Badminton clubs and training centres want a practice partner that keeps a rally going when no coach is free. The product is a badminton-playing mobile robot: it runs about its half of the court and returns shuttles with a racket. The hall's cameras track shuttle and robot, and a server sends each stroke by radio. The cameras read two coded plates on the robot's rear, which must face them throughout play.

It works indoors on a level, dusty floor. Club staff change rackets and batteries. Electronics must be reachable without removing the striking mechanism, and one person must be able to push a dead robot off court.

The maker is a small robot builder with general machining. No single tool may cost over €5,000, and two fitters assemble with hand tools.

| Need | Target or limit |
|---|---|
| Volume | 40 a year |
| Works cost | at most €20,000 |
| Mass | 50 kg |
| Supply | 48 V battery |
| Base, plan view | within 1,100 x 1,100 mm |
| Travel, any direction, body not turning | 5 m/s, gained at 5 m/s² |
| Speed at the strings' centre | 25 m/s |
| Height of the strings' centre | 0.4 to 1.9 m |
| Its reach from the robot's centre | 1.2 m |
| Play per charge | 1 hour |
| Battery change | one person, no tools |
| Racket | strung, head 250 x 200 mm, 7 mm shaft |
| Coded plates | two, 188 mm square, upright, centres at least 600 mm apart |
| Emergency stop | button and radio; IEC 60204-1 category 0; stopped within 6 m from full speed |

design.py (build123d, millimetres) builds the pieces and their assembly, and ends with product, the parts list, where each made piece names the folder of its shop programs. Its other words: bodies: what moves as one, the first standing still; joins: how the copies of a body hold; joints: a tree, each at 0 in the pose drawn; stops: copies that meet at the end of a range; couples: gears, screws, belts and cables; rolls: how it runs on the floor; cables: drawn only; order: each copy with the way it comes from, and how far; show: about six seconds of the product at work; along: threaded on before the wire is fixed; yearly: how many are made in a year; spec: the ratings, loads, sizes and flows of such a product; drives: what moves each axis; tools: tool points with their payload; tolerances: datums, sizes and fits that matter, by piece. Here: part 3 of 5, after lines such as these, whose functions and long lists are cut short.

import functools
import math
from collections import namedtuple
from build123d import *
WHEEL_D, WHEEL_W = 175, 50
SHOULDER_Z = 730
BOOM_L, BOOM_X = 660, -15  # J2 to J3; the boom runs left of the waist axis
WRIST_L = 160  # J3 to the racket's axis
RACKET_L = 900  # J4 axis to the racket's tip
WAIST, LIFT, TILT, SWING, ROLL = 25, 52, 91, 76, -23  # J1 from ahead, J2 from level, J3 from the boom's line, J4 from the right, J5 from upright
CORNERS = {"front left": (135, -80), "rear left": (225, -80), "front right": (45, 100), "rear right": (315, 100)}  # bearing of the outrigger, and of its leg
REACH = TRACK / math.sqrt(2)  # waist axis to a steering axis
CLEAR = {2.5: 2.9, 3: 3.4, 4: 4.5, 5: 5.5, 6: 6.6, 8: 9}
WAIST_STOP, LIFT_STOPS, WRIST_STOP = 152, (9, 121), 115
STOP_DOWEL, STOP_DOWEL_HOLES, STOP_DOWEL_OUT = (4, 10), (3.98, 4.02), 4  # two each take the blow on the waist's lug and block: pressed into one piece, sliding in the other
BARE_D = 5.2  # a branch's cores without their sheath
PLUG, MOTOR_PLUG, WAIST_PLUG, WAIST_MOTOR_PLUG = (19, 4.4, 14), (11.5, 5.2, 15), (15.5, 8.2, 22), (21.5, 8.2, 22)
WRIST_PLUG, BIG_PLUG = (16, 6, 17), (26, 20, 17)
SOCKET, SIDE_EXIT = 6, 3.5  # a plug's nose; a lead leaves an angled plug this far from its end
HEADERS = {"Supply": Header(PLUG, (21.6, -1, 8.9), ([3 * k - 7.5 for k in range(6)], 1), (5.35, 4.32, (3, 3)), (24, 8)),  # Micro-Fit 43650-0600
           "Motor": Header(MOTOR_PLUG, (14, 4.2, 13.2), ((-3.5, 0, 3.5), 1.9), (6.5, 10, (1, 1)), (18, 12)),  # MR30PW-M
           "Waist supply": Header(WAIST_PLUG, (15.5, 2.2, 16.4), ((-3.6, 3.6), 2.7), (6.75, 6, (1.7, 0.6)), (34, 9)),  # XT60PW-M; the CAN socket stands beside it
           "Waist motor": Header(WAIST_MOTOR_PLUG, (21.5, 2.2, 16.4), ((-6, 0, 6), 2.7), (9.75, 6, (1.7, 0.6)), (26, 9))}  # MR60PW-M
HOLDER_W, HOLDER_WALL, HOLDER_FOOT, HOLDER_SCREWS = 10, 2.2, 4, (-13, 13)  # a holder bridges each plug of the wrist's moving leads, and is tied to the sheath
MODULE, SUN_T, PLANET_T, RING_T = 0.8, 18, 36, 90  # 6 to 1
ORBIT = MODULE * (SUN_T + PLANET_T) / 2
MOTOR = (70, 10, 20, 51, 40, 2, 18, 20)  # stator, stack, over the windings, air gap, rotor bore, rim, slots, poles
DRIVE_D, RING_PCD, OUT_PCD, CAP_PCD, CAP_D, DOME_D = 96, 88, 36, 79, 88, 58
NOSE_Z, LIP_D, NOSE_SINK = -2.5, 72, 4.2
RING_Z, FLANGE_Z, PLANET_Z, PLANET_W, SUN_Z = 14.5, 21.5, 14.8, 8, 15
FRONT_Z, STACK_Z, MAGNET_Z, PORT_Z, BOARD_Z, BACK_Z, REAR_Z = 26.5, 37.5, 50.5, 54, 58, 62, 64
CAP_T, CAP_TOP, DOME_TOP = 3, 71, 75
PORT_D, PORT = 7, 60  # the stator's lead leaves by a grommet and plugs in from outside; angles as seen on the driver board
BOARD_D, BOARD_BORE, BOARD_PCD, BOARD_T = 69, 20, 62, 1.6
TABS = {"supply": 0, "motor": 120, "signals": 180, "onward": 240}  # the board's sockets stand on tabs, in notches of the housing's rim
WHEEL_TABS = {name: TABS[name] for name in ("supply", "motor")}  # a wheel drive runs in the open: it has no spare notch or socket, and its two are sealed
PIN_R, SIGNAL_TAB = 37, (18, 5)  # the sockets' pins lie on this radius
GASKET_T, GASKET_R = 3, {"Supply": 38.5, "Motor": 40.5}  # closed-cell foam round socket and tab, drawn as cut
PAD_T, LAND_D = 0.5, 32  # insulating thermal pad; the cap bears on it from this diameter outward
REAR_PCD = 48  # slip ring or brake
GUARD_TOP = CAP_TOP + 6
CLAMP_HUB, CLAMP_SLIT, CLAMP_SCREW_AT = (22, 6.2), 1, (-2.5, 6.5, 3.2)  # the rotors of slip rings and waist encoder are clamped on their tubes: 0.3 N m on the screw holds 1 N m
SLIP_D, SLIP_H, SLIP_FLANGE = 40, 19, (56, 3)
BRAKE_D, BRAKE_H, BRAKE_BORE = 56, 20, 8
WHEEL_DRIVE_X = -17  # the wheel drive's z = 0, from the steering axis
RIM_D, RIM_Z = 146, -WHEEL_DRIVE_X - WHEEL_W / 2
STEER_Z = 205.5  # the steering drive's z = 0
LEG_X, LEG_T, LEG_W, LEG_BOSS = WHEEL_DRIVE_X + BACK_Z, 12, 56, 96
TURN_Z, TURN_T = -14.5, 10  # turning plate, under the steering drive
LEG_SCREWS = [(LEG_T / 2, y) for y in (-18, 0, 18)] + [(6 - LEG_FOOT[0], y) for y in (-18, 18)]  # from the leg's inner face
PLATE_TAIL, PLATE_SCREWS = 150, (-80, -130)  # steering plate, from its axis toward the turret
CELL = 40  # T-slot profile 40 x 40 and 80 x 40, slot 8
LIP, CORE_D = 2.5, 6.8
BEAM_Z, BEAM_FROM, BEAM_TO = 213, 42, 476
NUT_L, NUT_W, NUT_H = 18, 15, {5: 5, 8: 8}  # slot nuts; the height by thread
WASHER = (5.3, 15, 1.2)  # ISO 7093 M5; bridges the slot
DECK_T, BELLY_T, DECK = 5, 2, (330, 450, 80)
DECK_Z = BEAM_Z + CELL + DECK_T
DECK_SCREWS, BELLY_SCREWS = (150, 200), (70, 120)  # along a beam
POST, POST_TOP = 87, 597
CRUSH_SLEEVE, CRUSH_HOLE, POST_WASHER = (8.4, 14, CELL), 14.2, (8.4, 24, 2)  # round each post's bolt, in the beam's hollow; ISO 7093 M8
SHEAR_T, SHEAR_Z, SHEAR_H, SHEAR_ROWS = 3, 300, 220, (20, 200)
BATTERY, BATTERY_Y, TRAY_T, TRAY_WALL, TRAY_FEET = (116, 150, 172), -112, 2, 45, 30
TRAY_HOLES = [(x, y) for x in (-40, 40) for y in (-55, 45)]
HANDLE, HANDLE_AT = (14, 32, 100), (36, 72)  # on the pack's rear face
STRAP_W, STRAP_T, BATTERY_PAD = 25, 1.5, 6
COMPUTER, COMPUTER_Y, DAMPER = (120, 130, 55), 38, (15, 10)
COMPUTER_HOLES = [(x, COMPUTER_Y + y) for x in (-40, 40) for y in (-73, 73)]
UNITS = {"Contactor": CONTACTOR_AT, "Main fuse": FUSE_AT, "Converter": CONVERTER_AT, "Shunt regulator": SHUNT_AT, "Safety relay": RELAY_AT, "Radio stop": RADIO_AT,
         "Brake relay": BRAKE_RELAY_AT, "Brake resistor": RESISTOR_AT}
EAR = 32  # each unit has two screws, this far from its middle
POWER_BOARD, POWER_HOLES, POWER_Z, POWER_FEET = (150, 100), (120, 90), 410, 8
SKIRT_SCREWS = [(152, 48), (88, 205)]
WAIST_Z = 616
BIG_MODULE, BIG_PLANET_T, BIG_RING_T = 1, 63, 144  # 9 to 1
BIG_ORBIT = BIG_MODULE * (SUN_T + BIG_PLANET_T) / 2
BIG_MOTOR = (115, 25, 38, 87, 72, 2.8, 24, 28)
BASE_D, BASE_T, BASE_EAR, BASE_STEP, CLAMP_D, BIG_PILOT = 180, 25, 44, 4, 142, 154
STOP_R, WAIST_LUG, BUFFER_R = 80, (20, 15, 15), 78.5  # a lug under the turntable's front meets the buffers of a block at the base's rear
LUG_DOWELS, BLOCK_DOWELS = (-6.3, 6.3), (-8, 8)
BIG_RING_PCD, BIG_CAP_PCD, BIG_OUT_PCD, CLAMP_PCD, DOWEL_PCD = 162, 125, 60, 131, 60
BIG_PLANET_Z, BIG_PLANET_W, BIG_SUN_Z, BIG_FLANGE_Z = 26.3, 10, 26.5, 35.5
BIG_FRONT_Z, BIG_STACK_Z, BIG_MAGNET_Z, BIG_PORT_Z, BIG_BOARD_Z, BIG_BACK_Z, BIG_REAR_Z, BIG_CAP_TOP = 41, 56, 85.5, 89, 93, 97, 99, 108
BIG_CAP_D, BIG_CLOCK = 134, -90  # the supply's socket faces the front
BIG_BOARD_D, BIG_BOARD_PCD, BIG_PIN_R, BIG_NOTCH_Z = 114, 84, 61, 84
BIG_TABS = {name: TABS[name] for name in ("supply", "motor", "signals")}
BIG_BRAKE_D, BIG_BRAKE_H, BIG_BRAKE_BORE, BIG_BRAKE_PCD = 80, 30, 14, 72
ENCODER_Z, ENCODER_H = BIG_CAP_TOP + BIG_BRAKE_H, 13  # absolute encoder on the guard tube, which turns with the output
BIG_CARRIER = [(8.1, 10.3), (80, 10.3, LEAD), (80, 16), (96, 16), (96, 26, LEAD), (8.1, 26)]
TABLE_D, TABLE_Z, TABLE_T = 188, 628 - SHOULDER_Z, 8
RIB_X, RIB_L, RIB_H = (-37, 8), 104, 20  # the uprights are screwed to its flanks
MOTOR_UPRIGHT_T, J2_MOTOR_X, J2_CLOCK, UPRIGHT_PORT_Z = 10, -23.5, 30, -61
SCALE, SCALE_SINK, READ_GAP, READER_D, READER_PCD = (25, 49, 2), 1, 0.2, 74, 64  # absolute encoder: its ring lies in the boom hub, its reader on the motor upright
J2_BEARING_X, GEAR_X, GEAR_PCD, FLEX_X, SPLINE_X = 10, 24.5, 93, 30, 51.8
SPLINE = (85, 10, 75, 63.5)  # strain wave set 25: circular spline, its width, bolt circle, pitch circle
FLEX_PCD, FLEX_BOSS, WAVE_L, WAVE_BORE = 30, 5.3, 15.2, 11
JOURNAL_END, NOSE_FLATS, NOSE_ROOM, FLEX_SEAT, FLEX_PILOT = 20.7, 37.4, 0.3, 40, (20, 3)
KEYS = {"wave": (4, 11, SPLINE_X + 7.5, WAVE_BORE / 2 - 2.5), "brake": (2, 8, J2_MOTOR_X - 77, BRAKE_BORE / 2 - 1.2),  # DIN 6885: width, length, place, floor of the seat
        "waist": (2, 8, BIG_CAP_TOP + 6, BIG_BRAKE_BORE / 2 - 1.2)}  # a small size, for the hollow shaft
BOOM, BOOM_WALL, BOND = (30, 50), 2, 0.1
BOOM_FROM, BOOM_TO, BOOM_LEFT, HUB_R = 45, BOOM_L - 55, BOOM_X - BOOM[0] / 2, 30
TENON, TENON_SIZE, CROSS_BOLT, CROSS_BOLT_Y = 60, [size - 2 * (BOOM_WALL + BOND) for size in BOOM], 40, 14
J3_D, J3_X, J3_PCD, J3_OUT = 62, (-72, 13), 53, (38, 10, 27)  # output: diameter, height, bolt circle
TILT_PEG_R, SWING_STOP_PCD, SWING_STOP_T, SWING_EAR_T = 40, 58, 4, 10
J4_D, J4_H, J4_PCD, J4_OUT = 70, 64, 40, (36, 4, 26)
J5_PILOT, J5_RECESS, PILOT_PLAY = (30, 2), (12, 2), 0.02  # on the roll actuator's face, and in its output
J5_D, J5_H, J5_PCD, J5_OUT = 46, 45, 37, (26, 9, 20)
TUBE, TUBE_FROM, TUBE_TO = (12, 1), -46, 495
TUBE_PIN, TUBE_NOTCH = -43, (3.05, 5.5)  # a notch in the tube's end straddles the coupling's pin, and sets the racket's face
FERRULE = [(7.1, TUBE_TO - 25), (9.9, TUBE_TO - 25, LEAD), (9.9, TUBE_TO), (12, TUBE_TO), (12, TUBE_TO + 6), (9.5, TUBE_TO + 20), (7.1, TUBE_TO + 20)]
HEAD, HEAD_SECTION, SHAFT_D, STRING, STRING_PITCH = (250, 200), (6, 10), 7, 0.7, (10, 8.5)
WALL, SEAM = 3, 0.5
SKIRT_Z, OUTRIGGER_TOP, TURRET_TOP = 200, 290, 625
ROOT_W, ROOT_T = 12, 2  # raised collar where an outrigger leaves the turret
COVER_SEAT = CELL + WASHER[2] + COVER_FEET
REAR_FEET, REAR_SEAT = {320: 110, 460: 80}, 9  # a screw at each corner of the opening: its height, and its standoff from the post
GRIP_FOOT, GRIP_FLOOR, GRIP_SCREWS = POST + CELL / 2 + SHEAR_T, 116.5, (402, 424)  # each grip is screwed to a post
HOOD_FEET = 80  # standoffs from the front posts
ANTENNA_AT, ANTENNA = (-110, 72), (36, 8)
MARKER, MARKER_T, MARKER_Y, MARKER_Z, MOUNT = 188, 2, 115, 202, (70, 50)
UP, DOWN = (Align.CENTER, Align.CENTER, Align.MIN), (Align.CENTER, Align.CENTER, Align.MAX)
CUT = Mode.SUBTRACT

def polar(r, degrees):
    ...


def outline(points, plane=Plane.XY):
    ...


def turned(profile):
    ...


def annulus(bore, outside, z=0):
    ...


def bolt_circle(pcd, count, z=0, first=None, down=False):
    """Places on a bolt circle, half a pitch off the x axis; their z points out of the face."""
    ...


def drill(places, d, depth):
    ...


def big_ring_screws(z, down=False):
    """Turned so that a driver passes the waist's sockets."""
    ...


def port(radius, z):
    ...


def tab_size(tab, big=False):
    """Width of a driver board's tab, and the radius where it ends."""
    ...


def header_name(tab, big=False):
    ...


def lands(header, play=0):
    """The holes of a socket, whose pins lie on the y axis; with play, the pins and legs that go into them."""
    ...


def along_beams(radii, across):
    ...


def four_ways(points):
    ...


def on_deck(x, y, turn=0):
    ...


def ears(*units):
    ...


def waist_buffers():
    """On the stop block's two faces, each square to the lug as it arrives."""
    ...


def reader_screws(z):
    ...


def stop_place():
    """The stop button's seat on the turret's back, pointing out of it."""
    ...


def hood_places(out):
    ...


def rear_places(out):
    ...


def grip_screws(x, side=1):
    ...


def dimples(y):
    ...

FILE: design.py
def make_crossed_roller_ring(size, outer):
    bore, outside, width, circle, roller = size
    p, h, c = circle / 2, roller * 0.707, width / 2
    track = [(p + 0.25, 0), (outside / 2, 0), (outside / 2, width), (p + 0.25, width), (p + 0.25, c + h), (p + 0.25 + h, c), (p + 0.25, c - h)]
    rollers = [(bore / 2, 0), (p - 0.25, 0), (p - 0.25, c - h), (p, c - h), (p + h, c), (p, c + h), (p - 0.25, c + h), (p - 0.25, width), (bore / 2, width)]
    with BuildPart() as ring:
        revolve(outline(track if outer else rollers, Plane.XZ), Axis.Z)
        chamfer(ring.edges().filter_by(GeomType.CIRCLE).group_by(SortBy.RADIUS)[-1 if outer else 0], width * 0.05)
        with BuildSketch(Plane.XZ):  # the seam of the split ring
            with Locations((outside / 2, c)):
                Rectangle(0.8, width * 0.04)
        revolve(axis=Axis.Z, mode=CUT)
    return ring.part


NEEDLE_D, CUP_WALL = 1.5, 0.5


def make_needle_cup(size):
    bore, outside, width, _ = size
    with BuildPart() as cup:
        Cylinder(outside / 2, width)
        fillet(cup.edges().filter_by(GeomType.CIRCLE), 0.8 * CUP_WALL)  # drawn and rolled over
        Cylinder(outside / 2 - CUP_WALL, width - 2 * CUP_WALL, mode=CUT)
        Cylinder(bore / 2 + 0.2 * NEEDLE_D, width, mode=CUT)  # the lips keep the cage in
    return cup.part


def make_needles(size):
    bore, _, width, count = size
    middle, room = (bore + NEEDLE_D) / 2, width - 2 * CUP_WALL
    with BuildPart() as needles:
        Cylinder(middle + 0.25 * NEEDLE_D, room - 0.2)  # the cage
        Cylinder(middle - 0.2 * NEEDLE_D, room, mode=CUT)
        with PolarLocations(middle, count):
            Cylinder(NEEDLE_D / 2 - 0.01, room - 0.4 * NEEDLE_D - 0.6)
    return needles.part


def make_ring(size):
    with BuildPart() as ring:
        extrude(annulus(*size[:2]), amount=size[2])
    return ring.part


def make_stator(motor):
    outside, stack, _, gap, _, _, slots, _ = motor
    with BuildPart() as stator:
        extrude(annulus(gap, outside), amount=stack)
        with PolarLocations(gap / 2, slots):
            Box(2.4, 1.2, stack, align=UP, mode=CUT)  # slot mouths between the teeth
    return stator.part


def make_windings(motor):
    outside, stack, length, gap, _, rim, slots, _ = motor
    tall = (length - stack) / 2
    with BuildPart() as windings:
        for near, far in ((0, -tall), (stack, stack + tall)):
            revolve(turned([(gap + 2.6, near), (outside - 2 * rim, near), (outside - 2 * rim, far, 0.3 * tall), (gap + 2.6, far, 0.3 * tall)]), Axis.Z)
        with Locations((0, 0, -tall), (0, 0, stack + tall)):
            with PolarLocations((outside + gap) / 4, slots):
                Box((outside - gap) / 2, 1, 1.5 * tall, mode=CUT)  # between the coils
    return windings.part


def make_rotor(motor):
    _, stack, _, gap, bore, _, _, poles = motor
    with BuildPart() as rotor:
        extrude(annulus(bore, gap - 1.2, -2), amount=stack + 4)
        with Locations((0, 0, stack / 2)):
            with PolarLocations(gap / 2 - 0.6, poles):
                Box((gap - bore) / 2, 0.5, stack + 4, mode=CUT)  # between the magnets
    return rotor.part


CLAMP_SCREW = Pos(*CLAMP_SCREW_AT) * Rot(0, -90, 0)


def flanged_case(height, bore=0):
    """Case of a slip ring or of a hollow-shaft encoder, with a way for the key to its rotor's clamp screw."""
    with BuildPart() as case:
        Cylinder(SLIP_FLANGE[0] / 2, SLIP_FLANGE[1], align=UP)
        Cylinder(SLIP_D / 2, height, align=UP)
        drill([Rot(180, 0, 0)], 16.2, height - 3)
        drill([Rot(180, 0, 0)], CLAMP_HUB[0] + 0.4, CLAMP_HUB[1] + 0.2)
        with Locations((0, CLAMP_SCREW_AT[1], 0)):
            Box(SLIP_D, 6, CLAMP_HUB[1], align=(Align.MAX, Align.CENTER, Align.MIN), mode=CUT)
        drill(bolt_circle(REAR_PCD, 3, height, 0), CLEAR[3], height)
        if bore:
            drill([Rot(180, 0, 0)], bore, height)
    return case.part


def clamped_rotor(height, guard, bore=0):
    d, top = CLAMP_HUB
    with BuildPart() as rotor:
        with Locations((0, 0, 0.2)):
            Cylinder(8, height - 3.3, align=UP)
            Cylinder(d / 2, top - 0.2, align=UP)
        drill([Rot(180, 0, 0)], guard[0], top + CLAMP_SLIT)
        Box(CLAMP_SLIT, d, top, align=(Align.CENTER, Align.MIN, Align.MIN), mode=CUT)
        with Locations((0, 0, top)):
            Box(d, d, CLAMP_SLIT, align=(Align.CENTER, Align.MIN, Align.MIN), mode=CUT)  # frees the jaws
        drill([CLAMP_SCREW * Pos(0, 0, d)], 4.8, d)
        drill([CLAMP_SCREW], CLEAR[2.5], -CLAMP_SCREW_AT[0])
        drill([CLAMP_SCREW], 2.5, d)
        if bore:
            drill([Rot(180, 0, 0)], bore, height)
    return rotor.part


def make_brake(d, height, bore, pcd, screw):
    with BuildPart() as brake:
        revolve(turned([(bore + 6, 0), (d, 0), (d, height, 0.5), (bore + 6, height), (bore + 6, 6), (d - 15, 6), (d - 15, 2), (bore + 6, 2)]), Axis.Z)
        drill(bolt_circle(pcd, 3, height, 0), screw + 0.2, height)
    return brake.part


def make_waist_brake():
    with BuildPart() as brake:
        add(make_brake(BIG_BRAKE_D, BIG_BRAKE_H, BIG_BRAKE_BORE, BIG_BRAKE_PCD, 4))
        drill(bolt_circle(REAR_PCD, 3, BIG_BRAKE_H, 0), 3, 7)
    return brake.part


def keyway(name, z, length):
    width, _, _, floor = KEYS[name]
    with Locations((0, 0, z)):
        Box(floor + width + 0.2, width, length, align=(Align.MIN, Align.CENTER, Align.MIN), mode=CUT)


def make_brake_disc(d, bore, key):
    with BuildPart() as disc:
        revolve(turned([(bore, 2.1), (d - 16, 2.1), (d - 16, 5.9), (bore + 5, 5.9), (bore + 5, 10), (bore, 10)]), Axis.Z)
        keyway(key, 0, BRAKE_H)
    return disc.part


def make_shoulder_reader():
    top = BOOM_LEFT + SCALE_SINK - SCALE[2] - READ_GAP - RIB_X[0]
    with BuildPart() as reader:
        extrude(annulus(SCALE[0] + 1, READER_D), amount=BOARD_T)
        split(bisect_by=Plane.XZ)
        with Locations((0, -sum(SCALE[:2]) / 4)):
            Box(14, 9, top, align=UP)  # sensor
        drill(reader_screws(BOARD_T), 3.2, BOARD_T)
    return reader.part


def make_circular_spline():
    with BuildPart() as ring:
        revolve(turned([(SPLINE[3] + 0.1, 0), (SPLINE[0], 0, 0.8), (SPLINE[0], SPLINE[1], 0.8), (SPLINE[3] + 0.1, SPLINE[1])]), Axis.Z)
        drill(bolt_circle(SPLINE[2], 12, SPLINE[1]), CLEAR[4], SPLINE[1])
    return ring.part


def make_flexspline():
    low, d = FLEX_X - SPLINE_X, SPLINE[3] - 0.4
    with BuildPart() as cup:
        revolve(turned([(FLEX_PILOT[0], low), (FLEX_SEAT, low), (FLEX_SEAT, low + 0.4), (d - 0.8, low + 0.4, 2.6), (d - 0.8, -1), (d, 0), (d, SPLINE[1]), (d - 2.3, SPLINE[1]), (d - 2.3, low + 1.2, 2.2),
                        (FLEX_SEAT, low + 1.2), (FLEX_SEAT, low + FLEX_BOSS), (FLEX_PILOT[0], low + FLEX_BOSS)]), Axis.Z)
        drill(bolt_circle(FLEX_PCD, 8, low + FLEX_BOSS), CLEAR[6], FLEX_BOSS)
    return cup.part


WAVE_SET_Z = 12.6


def make_wave_generator():
    with BuildPart() as plug:
        revolve(turned([(WAVE_BORE, 0), (60.3, 0), (60.3, 9.7), (55.6, 9.7), (55.6, 7), (48.5, 7), (48.5, 9.7), (25, 9.7), (25, WAVE_L), (WAVE_BORE, WAVE_L)]), Axis.Z)
        keyway("wave", 0, WAVE_L)
        drill([Pos(0, 13, WAVE_SET_Z) * Rot(-90, 0, 0)], 4, 10)
    return plug.part


J3_SOCKETS = [Pos(x, 0, J3_X[0] - J3_X[1] + SOCKET) * Rot(180, 0, 90) for x in (-14, 14)]
J4_SOCKETS = [Rot(0, 0, angle) * Pos(J4_D / 2 - SOCKET - 1, 0, 26 - J4_H) * Rot(0, 90, 0) for angle in (194, 170)]
J5_SOCKETS = [Pos(0, 8, SOCKET - J5_H) * Rot(180, 0, 0)]
BATTERY_SOCKET = Pos(-25, SOCKET - BATTERY[1] / 2, 150) * Rot(90, 0, 0)


def sockets(places, size):
    with Locations(*places):
        add(make_plug(size), mode=CUT)


def make_socket(name):
    """The plug's nose ends at the origin; the board lies toward -y."""
    header = HEADERS[name]
    (width, start, end), height = header.body, header.plug[1]
    pins = Plane((0, -height / 2, SOCKET - end), x_dir=(0, 0, 1), z_dir=(0, 1, 0))
    with BuildPart() as socket:
        with Locations((0, 0, SOCKET)):
            Box(width, height, end - start, align=DOWN)
        extrude(lands(header, 0.15).moved(pins.location), amount=BOARD_T, dir=(0, -1, 0))
        if start > 0:  # the contacts leave the body's back and bend down
            with Locations(*[pins.location * Pos(0, y) for y in header.pins[0]]):
                Cylinder((header.pins[1] - 0.15) / 2, height / 2, align=UP)
                with Locations((start / 2, 0, height / 2)):
                    Box(start + header.pins[1], header.pins[1] - 0.1, header.pins[1] - 0.1)
        sockets([Location()], header.plug)
    return socket.part


def holder_screws(plugs, z=0):
    return [plug * Pos(x, 0, SOCKET + z) for plug in plugs for x in HOLDER_SCREWS]


def actuator_case(d, length, output, pcd, count, size, plugs, at_back=False):
    """The output face is z = 0, and the case lies below it."""
    with BuildPart() as case:
        waist = [(d, -12), (d - 2, -12), (d - 2, -14), (d, -14), (d, 9 - length), (d - 2, 9 - length), (d - 2, 8 - length), (d, 8 - length)]
        revolve(turned([(0, -8), (output[0] + 0.2, -8), (output[0] + 0.2, 0), (d, 0, 0.5), *waist, (d, -length, 1.5), (0, -length)]), Axis.Z)
        drill(bolt_circle(pcd, count, -length, down=True) if at_back else bolt_circle(pcd, count), size, 10)
        with Locations(*[plug * Pos(0, 0, SOCKET) for plug in plugs]):
            Box(2 * HOLDER_SCREWS[1] + 8, HOLDER_W + 0.6, 2, align=UP, mode=CUT)  # flat for the lead's holder
        sockets(plugs, WRIST_PLUG)
        drill(holder_screws(plugs), 2.5, 6)
    return case.part


def actuator_output(output, count, size):
    with BuildPart() as flange:
        revolve(turned([(0, -7.9), (output[0], -7.9), (output[0], output[1], 0.3), (0, output[1])]), Axis.Z)
        drill(bolt_circle(output[2], count, output[1]), size, 11)
    return flange.part


def make_tilt_actuator():
    return actuator_case(J3_D, J3_X[1] - J3_X[0], J3_OUT, J3_PCD, 6, 3, J3_SOCKETS)


def make_swing_actuator():
    with BuildPart() as case:
        add(actuator_case(J4_D, J4_H, J4_OUT, J4_PCD, 4, 4, J4_SOCKETS, at_back=True))
        drill(bolt_circle(SWING_STOP_PCD, 6), 4, 10)
    return case.part


def make_roll_actuator():
    with BuildPart() as case:
        add(actuator_case(J5_D, J5_H, J5_OUT, J5_PCD, 4, 3, J5_SOCKETS))
        revolve(turned([(J5_OUT[0] + 0.2, 0), (J5_PILOT[0], 0), (*J5_PILOT, 0.3), (J5_OUT[0] + 0.2, J5_PILOT[1])]), Axis.Z)
    return case.part


def make_roll_output():
    with BuildPart() as flange:
        add(actuator_output(J5_OUT, 4, 2.5))
        drill([Pos(0, 0, J5_OUT[1])], *J5_RECESS)
    return flange.part


def make_plug(size):
    width, height, length = size
    with BuildPart() as plug:
        Box(width - 2, height - 2, SOCKET, align=UP)
        chamfer(plug.edges().filter_by(Axis.Z).group_by(Axis.X)[-1], height / 6)  # keyed side
        with Locations((0, 0, SOCKET)):
            Box(width, height, length - SOCKET, align=UP)
    return plug.part


def make_boom_tube():
    with BuildPart() as boom:
        with BuildSketch(Plane.YZ.offset(BOOM_FROM)):
            with Locations((0, BOOM_X)):
                RectangleRounded(BOOM[1], BOOM[0], 2)
                Rectangle(BOOM[1] - 2 * BOOM_WALL, BOOM[0] - 2 * BOOM_WALL, mode=CUT)
        extrude(amount=BOOM_TO - BOOM_FROM)
        drill(cross_bolts(), CLEAR[4], BOOM_WALL)
    return boom.part


def cross_bolts():
    return [Pos(x, CROSS_BOLT_Y, BOOM_LEFT) * Rot(180, 0, 0) for x in (BOOM_FROM + CROSS_BOLT, BOOM_TO - CROSS_BOLT)]


def make_extension_tube():
    with BuildPart() as shaft:
        extrude(annulus(TUBE[0] - 2 * TUBE[1], TUBE[0], TUBE_FROM), amount=TUBE_TO - TUBE_FROM)
        with Locations((0, 0, TUBE_FROM)):
            Box(TUBE_NOTCH[0], 2 * TUBE[0], TUBE_NOTCH[1], align=UP, mode=CUT)
    return shaft.part


def head_outline(inset):
    """An isometric head, fuller at the top than at the throat, in the plane of y and z."""
    a, b, mid = HEAD[1] / 2 - inset, HEAD[0] / 2 - inset, RACKET_L - HEAD[0] / 2
    with BuildSketch(Plane.YZ) as sketch:
        with BuildLine():
            for side in (-1, 1):
                Bezier((side * a, mid), (side * a, mid + 0.64 * b), (side * 0.64 * a, mid + b), (0, mid + b))
                Bezier((side * a, mid), (side * a, mid - 0.55 * b), (side * 0.55 * a, mid - b), (0, mid - b))
        make_face()
    return sketch.sketch


def make_racket():
    throat = RACKET_L - HEAD[0]
    with BuildPart() as racket:
        extrude(head_outline(0), amount=HEAD_SECTION[1] / 2, both=True)
        extrude(head_outline(HEAD_SECTION[0]), amount=HEAD_SECTION[1], both=True, mode=CUT)
        revolve(turned([(0, FERRULE[0][1]), (SHAFT_D, FERRULE[0][1]), (SHAFT_D, throat - 14), (9, throat + 3), (0, throat + 3)]), Axis.Z)
    return racket.part


def string_gaps(mains):
    pitch = STRING_PITCH[mains]
    with BuildPart() as gaps:
        with Locations(Pos(0, 0, RACKET_L - HEAD[0] / 2) * Rot(90 * (not mains), 0, 0)):
            with GridLocations(0, pitch, 1, 21 if mains else 23):
                Box(3 * STRING, pitch - STRING, HEAD[0])
        extrude(head_outline(HEAD_SECTION[0] + STRING), amount=2 * STRING, both=True, mode=Mode.INTERSECT)
    return gaps.part


def make_strings(mains):
    """The mains or the crosses, with their runs along the frame."""
    with BuildPart() as strings:
        extrude(head_outline(HEAD_SECTION[0]), amount=STRING, dir=(1 if mains else -1, 0, 0))
        add(string_gaps(mains), mode=CUT)
    return strings.part


BATTERY_TOP = TRAY_T + BATTERY_PAD + BATTERY[2]

def make_battery():
    with BuildPart() as pack:
        with Locations((0, 0, TRAY_T + BATTERY_PAD)):
            Box(*BATTERY, align=UP)
        fillet(pack.edges(), 5)
        with Locations((-20, 0, TRAY_T), (20, 0, TRAY_T)):
            Box(20, BATTERY[1] - 14, BATTERY_PAD, align=UP)  # runners
        with BuildSketch(Plane.YZ.offset(HANDLE_AT[0])):
            with Locations((-BATTERY[1] / 2, HANDLE_AT[1])):
                RectangleRounded(2 * HANDLE[1], HANDLE[2], 14)
                RectangleRounded(2 * HANDLE[1] - 14, HANDLE[2] - 14, 7, mode=CUT)
        extrude(amount=HANDLE[0] / 2, both=True)
        sockets([BATTERY_SOCKET], BIG_PLUG)
    return pack.part


def make_battery_strap():
    """Round pack and tray from front to rear, so that it shuts the pack in and opens at the rear."""
    with BuildPart() as strap:
        with Locations((0, 0, BATTERY_TOP / 2)):
            Box(STRAP_W, BATTERY[1] + 2 * STRAP_T, BATTERY_TOP + 2 * STRAP_T)
            Box(STRAP_W, BATTERY[1], BATTERY_TOP, mode=CUT)
    return strap.part


def make_computer():
    with BuildPart() as computer:
        with Locations((0, COMPUTER_Y, 0)):
            Box(*COMPUTER, align=UP)
            Box(COMPUTER[0] - 20, COMPUTER[1] + 32, 2, align=UP)  # mounting flanges
        with Locations((0, COMPUTER_Y, COMPUTER[2])):
            with GridLocations(9, 0, 12, 1):
                Box(6, COMPUTER[1], 12, align=DOWN, mode=CUT)  # fins
        drill([Pos(x, y, 2) for x, y in COMPUTER_HOLES], CLEAR[4], 2)
    return computer.part


def eared_unit(size, round_body=False):
    """A unit on a foot with two holes along x."""
    with BuildPart() as unit:
        with BuildSketch():
            SlotCenterToCenter(2 * EAR, 12)
        extrude(amount=4)
        if round_body:
            Cylinder(size[0] / 2, size[2], align=UP)
        else:
            Box(*size, align=UP)
        with Locations(*[(x, 0, size[2]) for x in (-12, 12)]):
            Cylinder(4, 6, align=UP)  # terminals
        drill([Pos(x, 0, 4) for x in (-EAR, EAR)], CLEAR[4], 4)
    return unit.part


CONTACTOR, FUSE, CONVERTER, SHUNT, RELAY, RADIO = (46, 46, 52), (52, 26, 18), (52, 30, 26), (52, 70, 30), (34, 100, 75), (52, 40, 26)
BRAKE_RELAY, RESISTOR = (32, 30, 28), (50, 28, 24)


STOP_D, STOP_COLLAR, STOP_HEAD, STOP_RISE, STOP_NUT_H, STOP_DEEP, STOP_BLOCK, STOP_TAB = 16, (20, 5), (30, 14), 27, 4, 28, (8.8, 17.8), (2.8, 0.5, 6)
STOP_BARREL = 9.5


def make_stop_button():
    with BuildPart() as body:
        Cylinder(STOP_COLLAR[0] / 2, STOP_COLLAR[1], align=UP)
        fillet(body.edges().group_by(Axis.Z)[-1], 1.2)
        Cylinder(STOP_D / 2, STOP_BARREL, align=DOWN)
        drill([Pos(0, 0, STOP_COLLAR[1])], 0.82 * STOP_D + 0.3, 5)  # the head's stem slides here
    return body.part


def make_stop_button_head():
    arrows = 0.19 * STOP_HEAD[0]
    with BuildPart() as head:
        with Locations((0, 0, STOP_RISE)):
            Cylinder(STOP_HEAD[0] / 2, STOP_HEAD[1], align=DOWN)
        fillet(head.edges().group_by(Axis.Z)[-1], STOP_HEAD[1] / 2)
        fillet(head.edges().group_by(Axis.Z)[0], 1.5)
        with Locations((0, 0, STOP_COLLAR[1] - 0.8)):
            Cylinder(0.41 * STOP_D, STOP_RISE - STOP_COLLAR[1] - 2, align=UP)
        with BuildSketch(Plane.XY.offset(STOP_RISE)):  # arrows that show the way to turn
            for angle in (0, 120, 240):
                SlotArc(CenterArc((0, 0), arrows, angle, 60), 0.035 * STOP_HEAD[0])
                with Locations(Pos(*polar(arrows, angle)) * Rot(0, 0, angle + 30)):
                    RegularPolygon(0.07 * STOP_HEAD[0], 3)
        extrude(amount=-0.7, mode=CUT)
    return head.part


def make_stop_button_nut():
    with BuildPart() as nut:
        with Locations((0, 0, -2 - STOP_NUT_H / 2)):
            Cylinder(STOP_COLLAR[0] / 2, STOP_NUT_H)
            with PolarLocations(STOP_COLLAR[0] / 2, 12):
                Cylinder(1, STOP_NUT_H, mode=CUT)
            Cylinder(STOP_D / 2, STOP_NUT_H, mode=CUT)
    return nut.part


def make_stop_contacts():
    with BuildPart() as contacts:
        with Locations((0, 0, -STOP_BARREL)):
            Box(STOP_COLLAR[0], STOP_COLLAR[0], 6, align=DOWN)  # coupling on the body's end
        fillet(contacts.edges().filter_by(Axis.Z), 2)
        with Locations((0, 0, -STOP_DEEP)):
            with GridLocations(STOP_BLOCK[0], 0, 2, 1):
                Box(STOP_BLOCK[0] - 0.3, STOP_BLOCK[1], STOP_DEEP - STOP_BARREL - 6, align=UP)
            with GridLocations(STOP_BLOCK[0], STOP_BLOCK[1] - 1.6 * STOP_TAB[0], 2, 2):
                Box(*STOP_TAB, align=DOWN)
    return contacts.part


def make_antenna():
    with BuildPart() as puck:
        revolve(turned([(0, -WALL - 3), (9.8, -WALL - 3), (9.8, 0), (ANTENNA[0], 0), (ANTENNA[0], ANTENNA[1], 1.5), (0, ANTENNA[1])]), Axis.Z)
    return puck.part


# ================================================================ where each copy stands, and how it gets there
PLACES, SOCKETS, BODIES, JOINS, JOINTS, STOPS, COUPLES, DRIVES, CABLES, ROLLS = {}, {}, {"chassis": []}, [], [], [], [], [], [], []
SIDE = Plane.YZ.location  # lays a piece's z along x
FLIP = Rot(180, 0, 0)
X, Y, Z = Vector(1, 0, 0), Vector(0, 1, 0), Vector(0, 0, 1)


def put(piece, place, body="chassis"):
    PLACES.setdefault(piece, []).append(place)
    name = f"{piece}-{len(PLACES[piece])}"
    BODIES.setdefault(body, []).append(name)
    return name


def point(frame, *at):
    return [round(v, 3) for v in (frame * Pos(*at)).position]


def heading(frame, way):
    return [round(v, 6) for v in (frame * Pos(Vector(way).normalized())).position - frame.position]


def step(names, frame=None, way=Z, travel=100):
    names = [names] if isinstance(names, str) else list(names)
    return {"put": names} if frame is None else {"put": names, "from": heading(frame, way), "travel": travel}


def group(name, steps, frame=None, way=Z, travel=100):
    return [{"group": name, "steps": steps}, step("@" + name, frame, way, travel)]


def screws(kind, d, length, frame, places, body="chassis"):
    """The step that drives these screws, which all point one way."""
    return step([put(f"{kind} screw M{d}x{length}", frame * place, body) for place in places], frame * places[0], Z, length + 5)


def join(a, b, how):
    JOINS.append([a, b, how])


def hinge(name, on, moves, frame, span=None, way=Z):
    JOINTS.append({"name": name, "type": "hinge", "on": on, "moves": moves, "at": point(frame, 0, 0, 0), "axis": heading(frame, way), **({"range": span} if span else {})})


def stops(name, *pairs):
    """The copies that meet at the lower and at the upper end of a hinge's range."""
    span = next(joint["range"] for joint in JOINTS if joint["name"] == name)
    STOPS.extend({"joint": name, "at": at, "between": list(pair)} for at, pair in zip(span, pairs))


def pressed(piece, place, into, body="chassis"):
    name = put(piece, place, body)
    join(name, into, "press")
    return name


def bearing(name, place, fixed, turning, seat, shaft, how="press"):
    outer, inner = put(name + " outer ring", place, fixed), put(name + " inner ring", place, turning)
    if seat:
        join(outer, seat, how)
    if shaft:
        join(inner, shaft, "press")  # a light fit; the rear bearing of a rotor slides on its shaft
    return [outer, inner]


def run(frame, *points, body="chassis"):
    """Points of a cable on one body; a point may end with the way that the cable runs there."""
    return [[body, point(frame, *p[:3]), heading(frame, p[3]) if len(p) > 3 else None] for p in points]


def cable(d, colour, *runs):
    through = [list(p) for points in runs for p in points]
    for before, here, after in zip(through, through[1:], through[2:]):
        here[2] = here[2] or heading(Location(), (Vector(after[1]) - Vector(here[1])).normalized() + (Vector(here[1]) - Vector(before[1])).normalized())
    CABLES.append({"d": d, "finish": colour + " rubber", "through": through})


def driver_place(frame, big=False):
    """The driver board lies with its parts toward the stator."""
    return frame * Rot(0, 0, BIG_CLOCK * big) * Pos(0, 0, (BIG_BOARD_Z if big else BOARD_Z) + BOARD_T) * FLIP


def socket_place(frame, tab, big=False):
    """On a tab of the driver board, pointing out of the housing."""
    header = HEADERS[header_name(tab, big)]
    return driver_place(frame, big) * Rot(0, 0, TABS[tab]) * Pos((BIG_PIN_R if big else PIN_R) + header.body[2] - SOCKET, 0, BOARD_T + header.plug[1] / 2) * SIDE


def side_exit(place, size, side, inward, body):
    """Where a lead meets the side of an angled plug."""
    return run(place, (side * size[0] / 2, 0, size[2] - SIDE_EXIT, X * (-side if inward else side)), body=body)


def signal_socket(frame, side, body, big=False):
    """A lead leaves the driver's socket for the brake (side 1) or for the joint's encoder."""
    width, end = tab_size("signals", big)
    return run(driver_place(frame, big) * Rot(0, 0, TABS["signals"]), (end, side * width / 4, BOARD_T + 2, X), body=body)


def plugged(name, *tabs):
    """The steps that put the plugs into a driver. A plug is held by its contacts and pulled by hand"""
    return [step(pressed(*SOCKETS[name, tab]), SOCKETS[name, tab][1], Z, 10) for tab in ("motor", "supply", *tabs)]


def motor(name, frame, fixed, shaft, shaft_place, cap, big=False):
    """Housing, stator, rotor, encoder ring, driver board and cap round a shaft. Gives the steps, the stator and rotor, and the shaft."""
    size, spin = "Waist " if big else "", name + " rotor"
    named = lambda piece: size + piece.lower() if big else piece
    front, stack, magnet, rear, tall = (BIG_FRONT_Z, BIG_STACK_Z, BIG_MAGNET_Z, BIG_REAR_Z, BIG_MOTOR) if big else (FRONT_Z, STACK_Z, MAGNET_Z, REAR_Z, MOTOR)
    wheel = cap == "Wheel cap"
    housing, cap = put("Waist housing" if big else "Wheel housing" if wheel else "Motor housing", frame, fixed), put(cap, frame, fixed)
    stator, windings = (put(named(piece), frame * Pos(0, 0, stack), fixed) for piece in ("Stator", "Windings"))
    shaft, hub = put(shaft, shaft_place, spin), put(named("Rotor hub"), frame, spin)
    rotor, ring = put(named("Rotor"), frame * Pos(0, 0, stack), spin), put("Encoder ring", frame * Pos(0, 0, magnet), spin)
    near = bearing(named("Rotor bearing"), frame * Pos(0, 0, front), fixed, spin, housing, shaft)
    far = bearing(named("Rotor bearing"), frame * Pos(0, 0, rear), fixed, spin, cap, shaft)
    board = driver_place(frame, big)
    driver, pad = put("Wheel driver board" if wheel else named("Driver board"), board, fixed), put(named("Thermal pad"), board * Pos(0, 0, -PAD_T), fixed)
    for pair in ((stator, housing, "glue"), (hub, shaft, "press"), (rotor, hub, "glue"), (ring, hub, "glue")):
        join(*pair)
    soldered = [step(driver)]
    for tab in [tab for tab in (BIG_TABS if big else WHEEL_TABS if wheel else TABS) if tab != "signals"]:
        kind, place = header_name(tab, big), socket_place(frame, tab, big)
        socket = put(kind + " socket", place, fixed)
        join(socket, driver, "solder")
        soldered.append(step(socket, board, Z, 10))
        if wheel:
            soldered.append(step(pressed(kind + " gasket", board * Rot(0, 0, TABS[tab]) * Pos(GASKET_R[kind], 0) * SIDE, socket, fixed), place, Z, 15))
        SOCKETS[name, tab] = kind + " plug", place, socket, fixed
    outlet, wall, level, lead = board * Rot(0, 0, PORT), (BIG_CAP_D if big else CAP_D) / 2, BOARD_Z + BOARD_T - PORT_Z, 5 if big else 4
    cable(lead, "black", run(outlet, (tall[0] / 2 - tall[5] - 3, 0, level, X), (wall + 1.5, 0, level, X), (wall + 1.5 + 3 * lead, 3 * lead, level, Y), body=fixed),  # the three phases, in a sleeve
          side_exit(socket_place(frame, "motor", big), WAIST_MOTOR_PLUG if big else MOTOR_PLUG, -1, True, fixed))
    steps = [step(housing), step(pressed("Port grommet", outlet * port(wall, level), housing, fixed), outlet, X, 12), step([stator, windings], frame, Z, 60),
             *group(spin, [step(shaft), step(near, frame, Z, 90), step(hub, frame, Z, 90), step(rotor, frame, Z, 70), step(ring, frame, Z, 60)], frame, Z, 190),
             *group(name + " cap", [step(cap), step(far, frame, -Z, 20), step(pad, frame, -Z, 20), *group(name + " driver", soldered, frame, -Z, 20),
                                    screws("Button", 2.5, 6, board, bolt_circle(BIG_BOARD_PCD if big else BOARD_PCD, 3, BOARD_T), fixed)], frame, Z, 60)]
    return steps, [stator, rotor], shaft


def planetary(name, frame, fixed, output, turn, cap, big=False):
    """A motor with one planetary stage whose carrier stands turned by turn; gives the steps for carrier, ring and motor."""
    named = lambda piece: "Waist " + piece.lower() if big else piece
    teeth, ring_teeth_count, orbit, z, width = (BIG_PLANET_T, BIG_RING_T, BIG_ORBIT, BIG_PLANET_Z, BIG_PLANET_W) if big else (PLANET_T, RING_T, ORBIT, PLANET_Z, PLANET_W)
    ratio, way = 1 + ring_teeth_count / SUN_T, -Z if big else Z  # the waist drive hangs upside down
    carrier, ring = put(named("Carrier"), frame * Rot(0, 0, turn), output), put(named("Ring gear"), frame, fixed)
    motor_steps, by, sun = motor(name, frame, fixed, named("Sun shaft"), frame * Rot(0, 0, turn * ratio), cap, big)
    hinge(name + " rotor", fixed, name + " rotor", frame, way=way)
    steps, planets = [step(carrier)], []
    for k in range(3):
        seat, body = frame * Rot(0, 0, turn + 120 * k) * Pos(orbit, 0, 0), f"{name} planet {k + 1}"
        place = seat * Pos(0, 0, z) * Rot(0, 0, 180 / teeth * (1 - teeth % 2) - turn * ring_teeth_count / teeth)
        planet, pin = put(named("Planet"), place, body), put(named("Planet pin"), seat, output)
        needles = [put(named(piece), place * Pos(0, 0, width / 2), body) for piece in ("Needle cup", "Needles")]
        join(needles[0], planet, "press")
        join(pin, carrier, "press")
        hinge(body, output, body, place, way=way)
        COUPLES.append({"follows": body, "drive": name, "ratio": -ring_teeth_count / teeth, "between": [planet, ring], "planet": True})
        shim = put(named("Planet shim"), seat * Pos(0, 0, BIG_CARRIER[-1][1] if big else RING_Z), output)
        steps += [step(shim, frame, Z, 20), *group(body, [step(planet), step(needles, frame, Z, 15)], frame, Z, 20), step(pin, frame, Z, 25)]
        planets.append(planet)
    COUPLES.append({"follows": name + " rotor", "drive": name, "ratio": ratio, "between": [sun, planets[0]], "planet": True})
    return carrier, by, steps, [step(ring, frame, Z, 30), *group(name + " motor", motor_steps, frame, Z, 40)]


def small_drive(name, frame, fixed, output, turn, seat, cap):
    """The 6 to 1 drive on its crossed roller bearing, built into seat."""
    carrier, by, carrier_steps, rest = planetary(name, frame, fixed, output, turn, cap)
    rings = bearing("Output bearing", frame, fixed, output, None, None)
    return carrier, by, [step(seat), step(rings, frame, Z, 25), *group(name + " carrier", carrier_steps, frame, Z, 30), *rest,
                         screws("Cap", 3, 25, frame, bolt_circle(RING_PCD, 6, NOSE_Z + NOSE_SINK, down=True), fixed)]


def wheel_module(corner, bearing_angle, leg_angle):
    """Steering drive, slip ring, leg, wheel drive and wheel of one corner."""
    steer, drive, leg_body, wheel_body = corner + " steer", corner + " drive", corner + " leg", corner + " wheel"
    beam = Rot(0, 0, bearing_angle)
    plate = beam * Pos(REACH, 0, STEER_Z)
    upper = plate * Rot(0, 0, 180)  # its supply socket faces the turret
    turn = leg_angle - bearing_angle - 180
    swivel = upper * Rot(0, 0, turn)
    axle = swivel * Plane((WHEEL_DRIVE_X, 0, WHEEL_D / 2 - STEER_Z), x_dir=Z, z_dir=X).location
    hinge(steer, "chassis", leg_body, upper)
    hinge(drive, leg_body, wheel_body, axle)

    carrier, by, steps = small_drive(steer, upper, "chassis", leg_body, turn, put("Steering plate", plate), "Motor cap")
    DRIVES.append({"joint": steer, "by": by, "rated": 4.3, "peak": 12, "speed": 1400})
    guard, slip, collector = put("Guard tube", swivel, leg_body), put("Slip ring", upper * Pos(0, 0, CAP_TOP)), put("Slip ring rotor", upper * Pos(0, 0, CAP_TOP), leg_body)
    join(guard, carrier, "glue")
    join(collector, guard, "clamp")
    steps += [screws("Cap", 4, 10, upper, bolt_circle(CAP_PCD, 6, BACK_Z + CAP_T)), step(guard, upper, Z, 80), step([slip, collector], upper, Z, 20),
              screws("Cap", 2.5, 8, upper * Pos(0, 0, CAP_TOP), [CLAMP_SCREW], leg_body), screws("Cap", 3, 8, upper, bolt_circle(REAR_PCD, 3, CAP_TOP + SLIP_FLANGE[1], 0))]
    steps += group(leg_body, [step(put("Leg", axle * Pos(0, 0, BACK_Z), leg_body)), step(put("Turning plate", swivel, leg_body), swivel, Z, 20),
                              screws("Cap", 5, 16, swivel, [Pos(LEG_X + x, y, TURN_Z + TURN_T - 5) for x, y in LEG_SCREWS], leg_body)], swivel, -Z, 30)
    steps.append(screws("Cap", 4, 20, swivel, bolt_circle(OUT_PCD, 6, TURN_Z + 6.5, down=True), leg_body))

    _, by, hub_steps = small_drive(drive, axle, leg_body, wheel_body, 0, put("Nose", axle, leg_body), "Wheel cap")
    DRIVES.append({"joint": drive, "by": by, "rated": 4.3, "peak": 12, "speed": 4200})
    rim, tyre = put("Rim", axle, wheel_body), put("Tyre", axle * Pos(0, 0, -WHEEL_DRIVE_X), wheel_body)
    join(tyre, rim, "glue")
    ROLLS.append([drive, tyre])
    hub_steps += [*group(wheel_body, [step(rim), step(tyre, axle, -Z, 60)], axle, -Z, 60), screws("Cap", 4, 16, axle, bolt_circle(OUT_PCD, 6, RIM_Z + 4.2, down=True), wheel_body)]
    steps += [*group(drive, hub_steps, axle, -Z, 40), screws("Cap", 4, 16, axle, bolt_circle(CAP_PCD, 6, BACK_Z + LEG_T - 3), leg_body)]

    under, down, bend = TURN_Z - 4, WHEEL_DRIVE_X + BOARD_Z - PLUG[1] / 2, 16
    cable(BARE_D, "black", run(swivel, (0, 0, GUARD_TOP, -Z), (0, 0, under + bend, -Z), (bend, 0, under, X), (down - bend, 0, under, X), (down, 0, under - bend, -Z), body=leg_body),
          run(socket_place(axle, "supply"), (0, 0, PLUG[2], -Z), body=leg_body))
    return [*group(corner + " module", steps, plate, -Z, 300),
            screws("Button", 8, 20, plate, [Pos(x, y, NOSE_Z) * FLIP for x in PLATE_SCREWS for y in (-CELL / 2, CELL / 2)]), *plugged(steer, "onward"), *plugged(drive)]


def frame_steps():
    """Beams with their slot nuts, deck, belly plate and posts."""
    floor, length = Location(), BEAM_TO - BEAM_FROM
    steps = [step(put("Deck", Pos(0, 0, DECK_Z - DECK_T)))]
    for corner, (angle, _) in CORNERS.items():
        arm = Rot(0, 0, angle)
        inside = [step(put("Beam", arm * Plane((BEAM_FROM, 0, BEAM_Z + CELL / 2), x_dir=Y, z_dir=X).location))]
        for radii, z, way in ((DECK_SCREWS, BEAM_Z + CELL, -X), (BELLY_SCREWS, BEAM_Z, -X), ([REACH + x for x in PLATE_SCREWS], BEAM_Z, X)):
            inside += [step([put("Slot nut M8", arm * Pos(r, y, z) * Rot(180 * (z == BEAM_Z), 0, 0)) for y in (-CELL / 2, CELL / 2)], arm, way, length / 2) for r in radii[::-1]]
        inside += [step([put("Slot nut M5", arm * place) for place in dimples(CELL)], arm, X, 40), step(put("Crush sleeve", arm * Pos(POST * math.sqrt(2), 0, BEAM_Z)), arm, Z, 45)]
        steps += [*group(corner + " beam", inside, floor, -Z, 50), screws("Button", 8, 16, arm, [Pos(r, y, DECK_Z) for r in DECK_SCREWS for y in (-CELL / 2, CELL / 2)])]
    steps += [step(put("Belly plate", Pos(0, 0, BEAM_Z - BELLY_T)), floor, -Z, 20),
              screws("Button", 8, 12, floor, [Pos(x, y, BEAM_Z - BELLY_T) * FLIP for x, y in along_beams(BELLY_SCREWS, (-CELL / 2, CELL / 2))]),
              step([put("Post", Pos(x, y, DECK_Z)) for x, y in four_ways([(POST, POST)])], floor, Z, 20),
              step([put("Post washer", Pos(x, y, BEAM_Z - BELLY_T) * FLIP) for x, y in four_ways([(POST, POST)])], floor, -Z, 10),
              screws("Cap", 8, 70, floor, [Pos(x, y, BEAM_Z - BELLY_T - POST_WASHER[2]) * FLIP for x, y in four_ways([(POST, POST)])])]  # 20 N m: 14 kN, 145 MPa on the sleeve's ends
    return steps


FRONT_PLATE = Rot(0, 0, 180) * Pos(0, -POST - CELL / 2, SHEAR_Z) * Rot(90, 0, 0)
POWER = FRONT_PLATE * Pos(0, POWER_Z - SHEAR_Z, SHEAR_T + POWER_FEET)
TRAY = Pos(0, BATTERY_Y, DECK_Z + TRAY_FEET)


def electrics_steps():
    floor, above = Location(), lambda points, up=0: [Pos(x, y, DECK_Z + up) for x, y in points]
    steps = []
    for piece, at in UNITS.items():
        steps += [step(put(piece, on_deck(*at)), floor, Z, 30), screws("Cap", 4, 8, floor, above(ears(at), 4))]
    steps += [step([put("Damper", place) for place in above(COMPUTER_HOLES)], floor, Z, 10), step(put("Computer", Pos(0, 0, DECK_Z + DAMPER[1])), floor, Z, 340),
              screws("Cap", 4, 8, floor, above(COMPUTER_HOLES, DAMPER[1] + 2))]
    tray = put("Battery tray", TRAY)
    steps += [step([put("Standoff M4x30", TRAY * Pos(x, y, -TRAY_FEET)) for x, y in TRAY_HOLES], floor, Z, 10), step(tray, floor, -Y, 160),
              screws("Button", 4, 8, TRAY, [Pos(x, y, TRAY_T) for x, y in TRAY_HOLES])]
    for piece, angle in (("Shear plate", 90), ("Shear plate", -90), ("Board plate", 0)):
        face = Rot(0, 0, angle) * FRONT_PLATE
        holes = [Pos(x, y, 0) for x in (-POST, POST) for y in SHEAR_ROWS]
        front = -POST * angle / 90
        steps += [step([put("Slot nut M5", face * hole * Rot(0, 0, 90)) for hole in row], floor, Z, 300) for row in (holes[::2], [hole for hole in holes[1::2] if hole.position.X != front])]
        if angle:
            steps.append(step(put("Nut bar", face * Pos(front, -SHEAR_Z, -LIP - NUT_H[5] / 2) * Rot(-90, 0, 0)), floor, Z, 220))
        heads = [hole * Pos(0, 0, SHEAR_T) for hole in holes]
        steps += [step(put(piece, face), face, Z, 20), screws("Button", 5, 12, face, heads) if angle else step([put(f"Standoff M5x{HOOD_FEET}", face * head) for head in heads], face, Z, 15)]
    corners = [Pos(x / 2, y / 2) for x, y in four_ways([POWER_HOLES])]
    steps += [step([put("Standoff M3x8", POWER * corner * Pos(0, 0, -POWER_FEET)) for corner in corners], POWER, Z, 10), step(put("Power board", POWER), POWER, Z, 20),
              screws("Cap", 3, 6, POWER, [corner * Pos(0, 0, BOARD_T) for corner in corners])]
    battery, strap, plug = put("Battery", TRAY), put("Battery strap", TRAY), put("Battery plug", BATTERY_PLUG)
    join(strap, battery, "tie")  # hook and loop
    join(strap, tray, "tie")
    join(plug, battery, "press")  # held by its contacts and pulled by hand
    return steps + [{"put": [battery], "path": [[0, 0, 1], [0, -170, 0]]}, {"put": [strap], "in_place": "tied"}, step(plug, floor, -Y, 20)]


BATTERY_PLUG = TRAY * BATTERY_SOCKET
WAIST_DRIVE = Pos(0, 0, WAIST_Z) * FLIP
SHOULDER = Pos(0, 0, SHOULDER_Z) * Rot(0, 0, WAIST)
J2 = SHOULDER * SIDE
ARM = J2 * Rot(0, 0, LIFT)
J2_MOTOR = J2 * Pos(0, 0, J2_MOTOR_X) * FLIP * Rot(0, 0, J2_CLOCK)
J3 = ARM * Pos(BOOM_L, 0, 0)
CHEEK = J3 * Rot(0, 0, TILT - 90)
WRIST = CHEEK * SIDE.inverse()
HAND = WRIST * Pos(0, 0, WRIST_L) * Rot(0, 0, SWING)
J5 = HAND * SIDE
RACKET = J5 * Rot(0, 0, ROLL)


def waist_steps():
    frame, turned_by = WAIST_DRIVE, WAIST_DRIVE * Rot(0, 0, -WAIST)
    hinge("waist", "chassis", "shoulder", SHOULDER, [-WAIST_STOP - WAIST, WAIST_STOP - WAIST])
    carrier, by, carrier_steps, rest = planetary("waist", frame, "chassis", "shoulder", -WAIST, "Waist cap", big=True)
    DRIVES.append({"joint": "waist", "by": by, "rated": 37, "peak": 103, "speed": 1200, "brake": True})
    guard, connector, dowel = put("Waist guard tube", turned_by, "shoulder"), put("Connector", turned_by, "shoulder"), put("Dowel 5x16", SHOULDER * Pos(DOWEL_PCD / 2, 0, TABLE_Z - 10), "shoulder")
    join(guard, carrier, "glue")
    join(dowel, connector, "press")
    steps = [step(put("Arm base", frame)), step(bearing("Waist bearing", frame, "chassis", "shoulder", None, None), frame, -Z, 25), step(put("Clamp ring", frame), frame, -Z, 10),
             screws("Cap", 4, 12, frame, bolt_circle(CLAMP_PCD, 8, -4, down=True)), *group("waist carrier", carrier_steps, frame, Z, 40), *rest,
             screws("Cap", 4, 25, frame, big_ring_screws(43)), screws("Cap", 4, 10, frame, bolt_circle(BIG_CAP_PCD, 6, BIG_BACK_Z + CAP_T, 0)), step(guard, frame, Z, 110),
             step(connector, frame, -Z, 20), step(dowel, frame, -Z, 20)]
    sun, back, top = frame * Rot(0, 0, -WAIST * (1 + BIG_RING_T / SUN_T)), Pos(0, 0, BIG_CAP_TOP), Pos(0, 0, ENCODER_Z)
    steps += [step(put("Waist brake key", sun, "waist rotor"), sun, X, 10), step([put("Waist brake", frame * back), put("Waist brake disc", sun * back, "waist rotor")], frame, Z, 35),
              screws("Cap", 4, 40, frame, bolt_circle(BIG_BRAKE_PCD, 3, ENCODER_Z, 0)),
              step([put("Waist encoder", frame * top), put("Waist encoder rotor", frame * top, "shoulder")], frame, Z, 20), screws("Cap", 2.5, 8, frame * top, [CLAMP_SCREW], "shoulder"),
              screws("Cap", 3, 8, frame, bolt_circle(REAR_PCD, 3, ENCODER_Z + SLIP_FLANGE[1], 0))]
    join("Waist encoder rotor-1", guard, "clamp")
    seat = Pos(0, 0, WAIST_Z - BASE_STEP)
    steps.append(step([pressed("Dowel 4x10", seat * Pos(x, -STOP_R, STOP_DOWEL_OUT - STOP_DOWEL[1]), "Arm base-1") for x in BLOCK_DOWELS], seat, Z, 10))
    block = [step(put("Waist stop", seat)), *[step(put("Waist buffer", seat * place), place, Z, 10) for place in waist_buffers()]]
    steps += [*group("waist stop", block, seat, Z, 20), screws("Cap", 5, 20, seat, [Pos(0, -STOP_R, WAIST_LUG[2] - 5)]), *plugged("waist")]
    stops("waist", ("Waist lug-1", "Waist buffer-1"), ("Waist lug-1", "Waist buffer-2"))
    return [*group("waist drive", steps, frame, -Z, 120), screws("Cap", 8, 35, frame, [Pos(x, y, 4) * FLIP for x, y in four_ways([(POST, POST)])])]


def cover_steps():
    floor = Location()
    steps = [step(put(piece, Rot(0, 0, angle)), floor, Z, 120) for piece in ("Right skirt", "Left skirt") for angle in (0, 180)]
    steps.append(screws("Cap", 4, 8, floor, [Pos(x, y, DECK_Z + 4) for x, y in four_ways(SKIRT_SCREWS)]))
    for corner, (angle, _) in CORNERS.items():
        arm = Rot(0, 0, angle)
        cover, knob = put("Outrigger cover", arm), put("Steering knob", arm * Pos(REACH, 0, OUTRIGGER_TOP))
        join(knob, cover, "glue")
        steps += [step(put(piece, arm * place), arm * place, Z, 15) for piece, out in (("Washer", 0), ("Standoff M5x35", WASHER[2])) for place in dimples(CELL + out)]
        steps += [step(cover, floor, Z, 110), step(knob, floor, Z, 30), *[screws("Button", 5, 10, arm, [place]) for place in dimples(COVER_SEAT + 2)]]
        if "rear" in corner:
            axis = Pos(*polar(REACH, angle), 0)
            mount, plate = put("Marker mount", axis), put("Marker plate", axis * Pos(0, MARKER_T - MARKER_Y, MARKER_Z) * Rot(90, 0, 0))
            join(mount, cover, "glue")
            join(plate, mount, "glue")
            steps += [step(mount, floor, -Y, 30), step(plate, floor, -Y, 20)]
    for side, way in (("Left", -X), ("Right", X)):
        foot = put(side + " band foot", floor)
        join(foot, side + " skirt-1", "glue")
        steps.append(step(foot, floor, way, 20))
    for z, length in REAR_FEET.items():
        feet = [Pos(x, -POST - CELL / 2, z) * Rot(90, 0, 90) for x in (-POST, POST)]
        steps += [step([put("Slot nut M5", foot) for foot in feet], floor, Z, 300), step([put("Washer", foot) for foot in feet], floor, -Y, 15),
                  step([put(f"Standoff M5x{length}", foot * Pos(0, 0, WASHER[2])) for foot in feet], floor, -Y, 15)]
    return steps


def turret_steps():
    """Hood and rear panel go on last, and come off with the arm in place: each is lifted over the outriggers' collars and drawn out."""
    floor, slid = Location(), lambda name, way: {"put": ["@" + name], "path": [[0, 0, ROOT_T + SEAM], [0, way * 320, 0]]}
    hood, rear, band, *grips = (put(piece, floor) for piece in ("Hood", "Rear panel", "Band", "Left grip", "Right grip"))
    button, head, contacts = (put(piece, stop_place()) for piece in ("Stop button", "Stop button head", "Stop contacts"))
    nut = put("Stop button nut", stop_place() * Pos(0, 0, 2 - WALL))
    antenna = put("Antenna", Pos(*ANTENNA_AT, TURRET_TOP))
    for piece in (antenna, *grips):
        join(piece, hood, "glue")
    join(band, rear, "glue")
    return [{"group": "hood", "steps": [step(hood), step(antenna, floor, Z, 15), step(grips[0], floor, X, 20), step(grips[1], floor, -X, 20)]}, slid("hood", 1),
            screws("Button", 5, 10, floor, hood_places(WALL)), *[screws("Button", 5, 20, floor, grip_screws(GRIP_FLOOR, side)) for side in (-1, 1)],
            {"group": "rear panel", "steps": [step(rear), step([button, head], stop_place(), Z, 40), step(nut, stop_place(), -Z, 15), step(contacts, stop_place(), -Z, 10), step(band, floor, -Y, 320)]},
            slid("rear panel", -1), screws("Button", 5, 16, floor, rear_places(REAR_SEAT))]
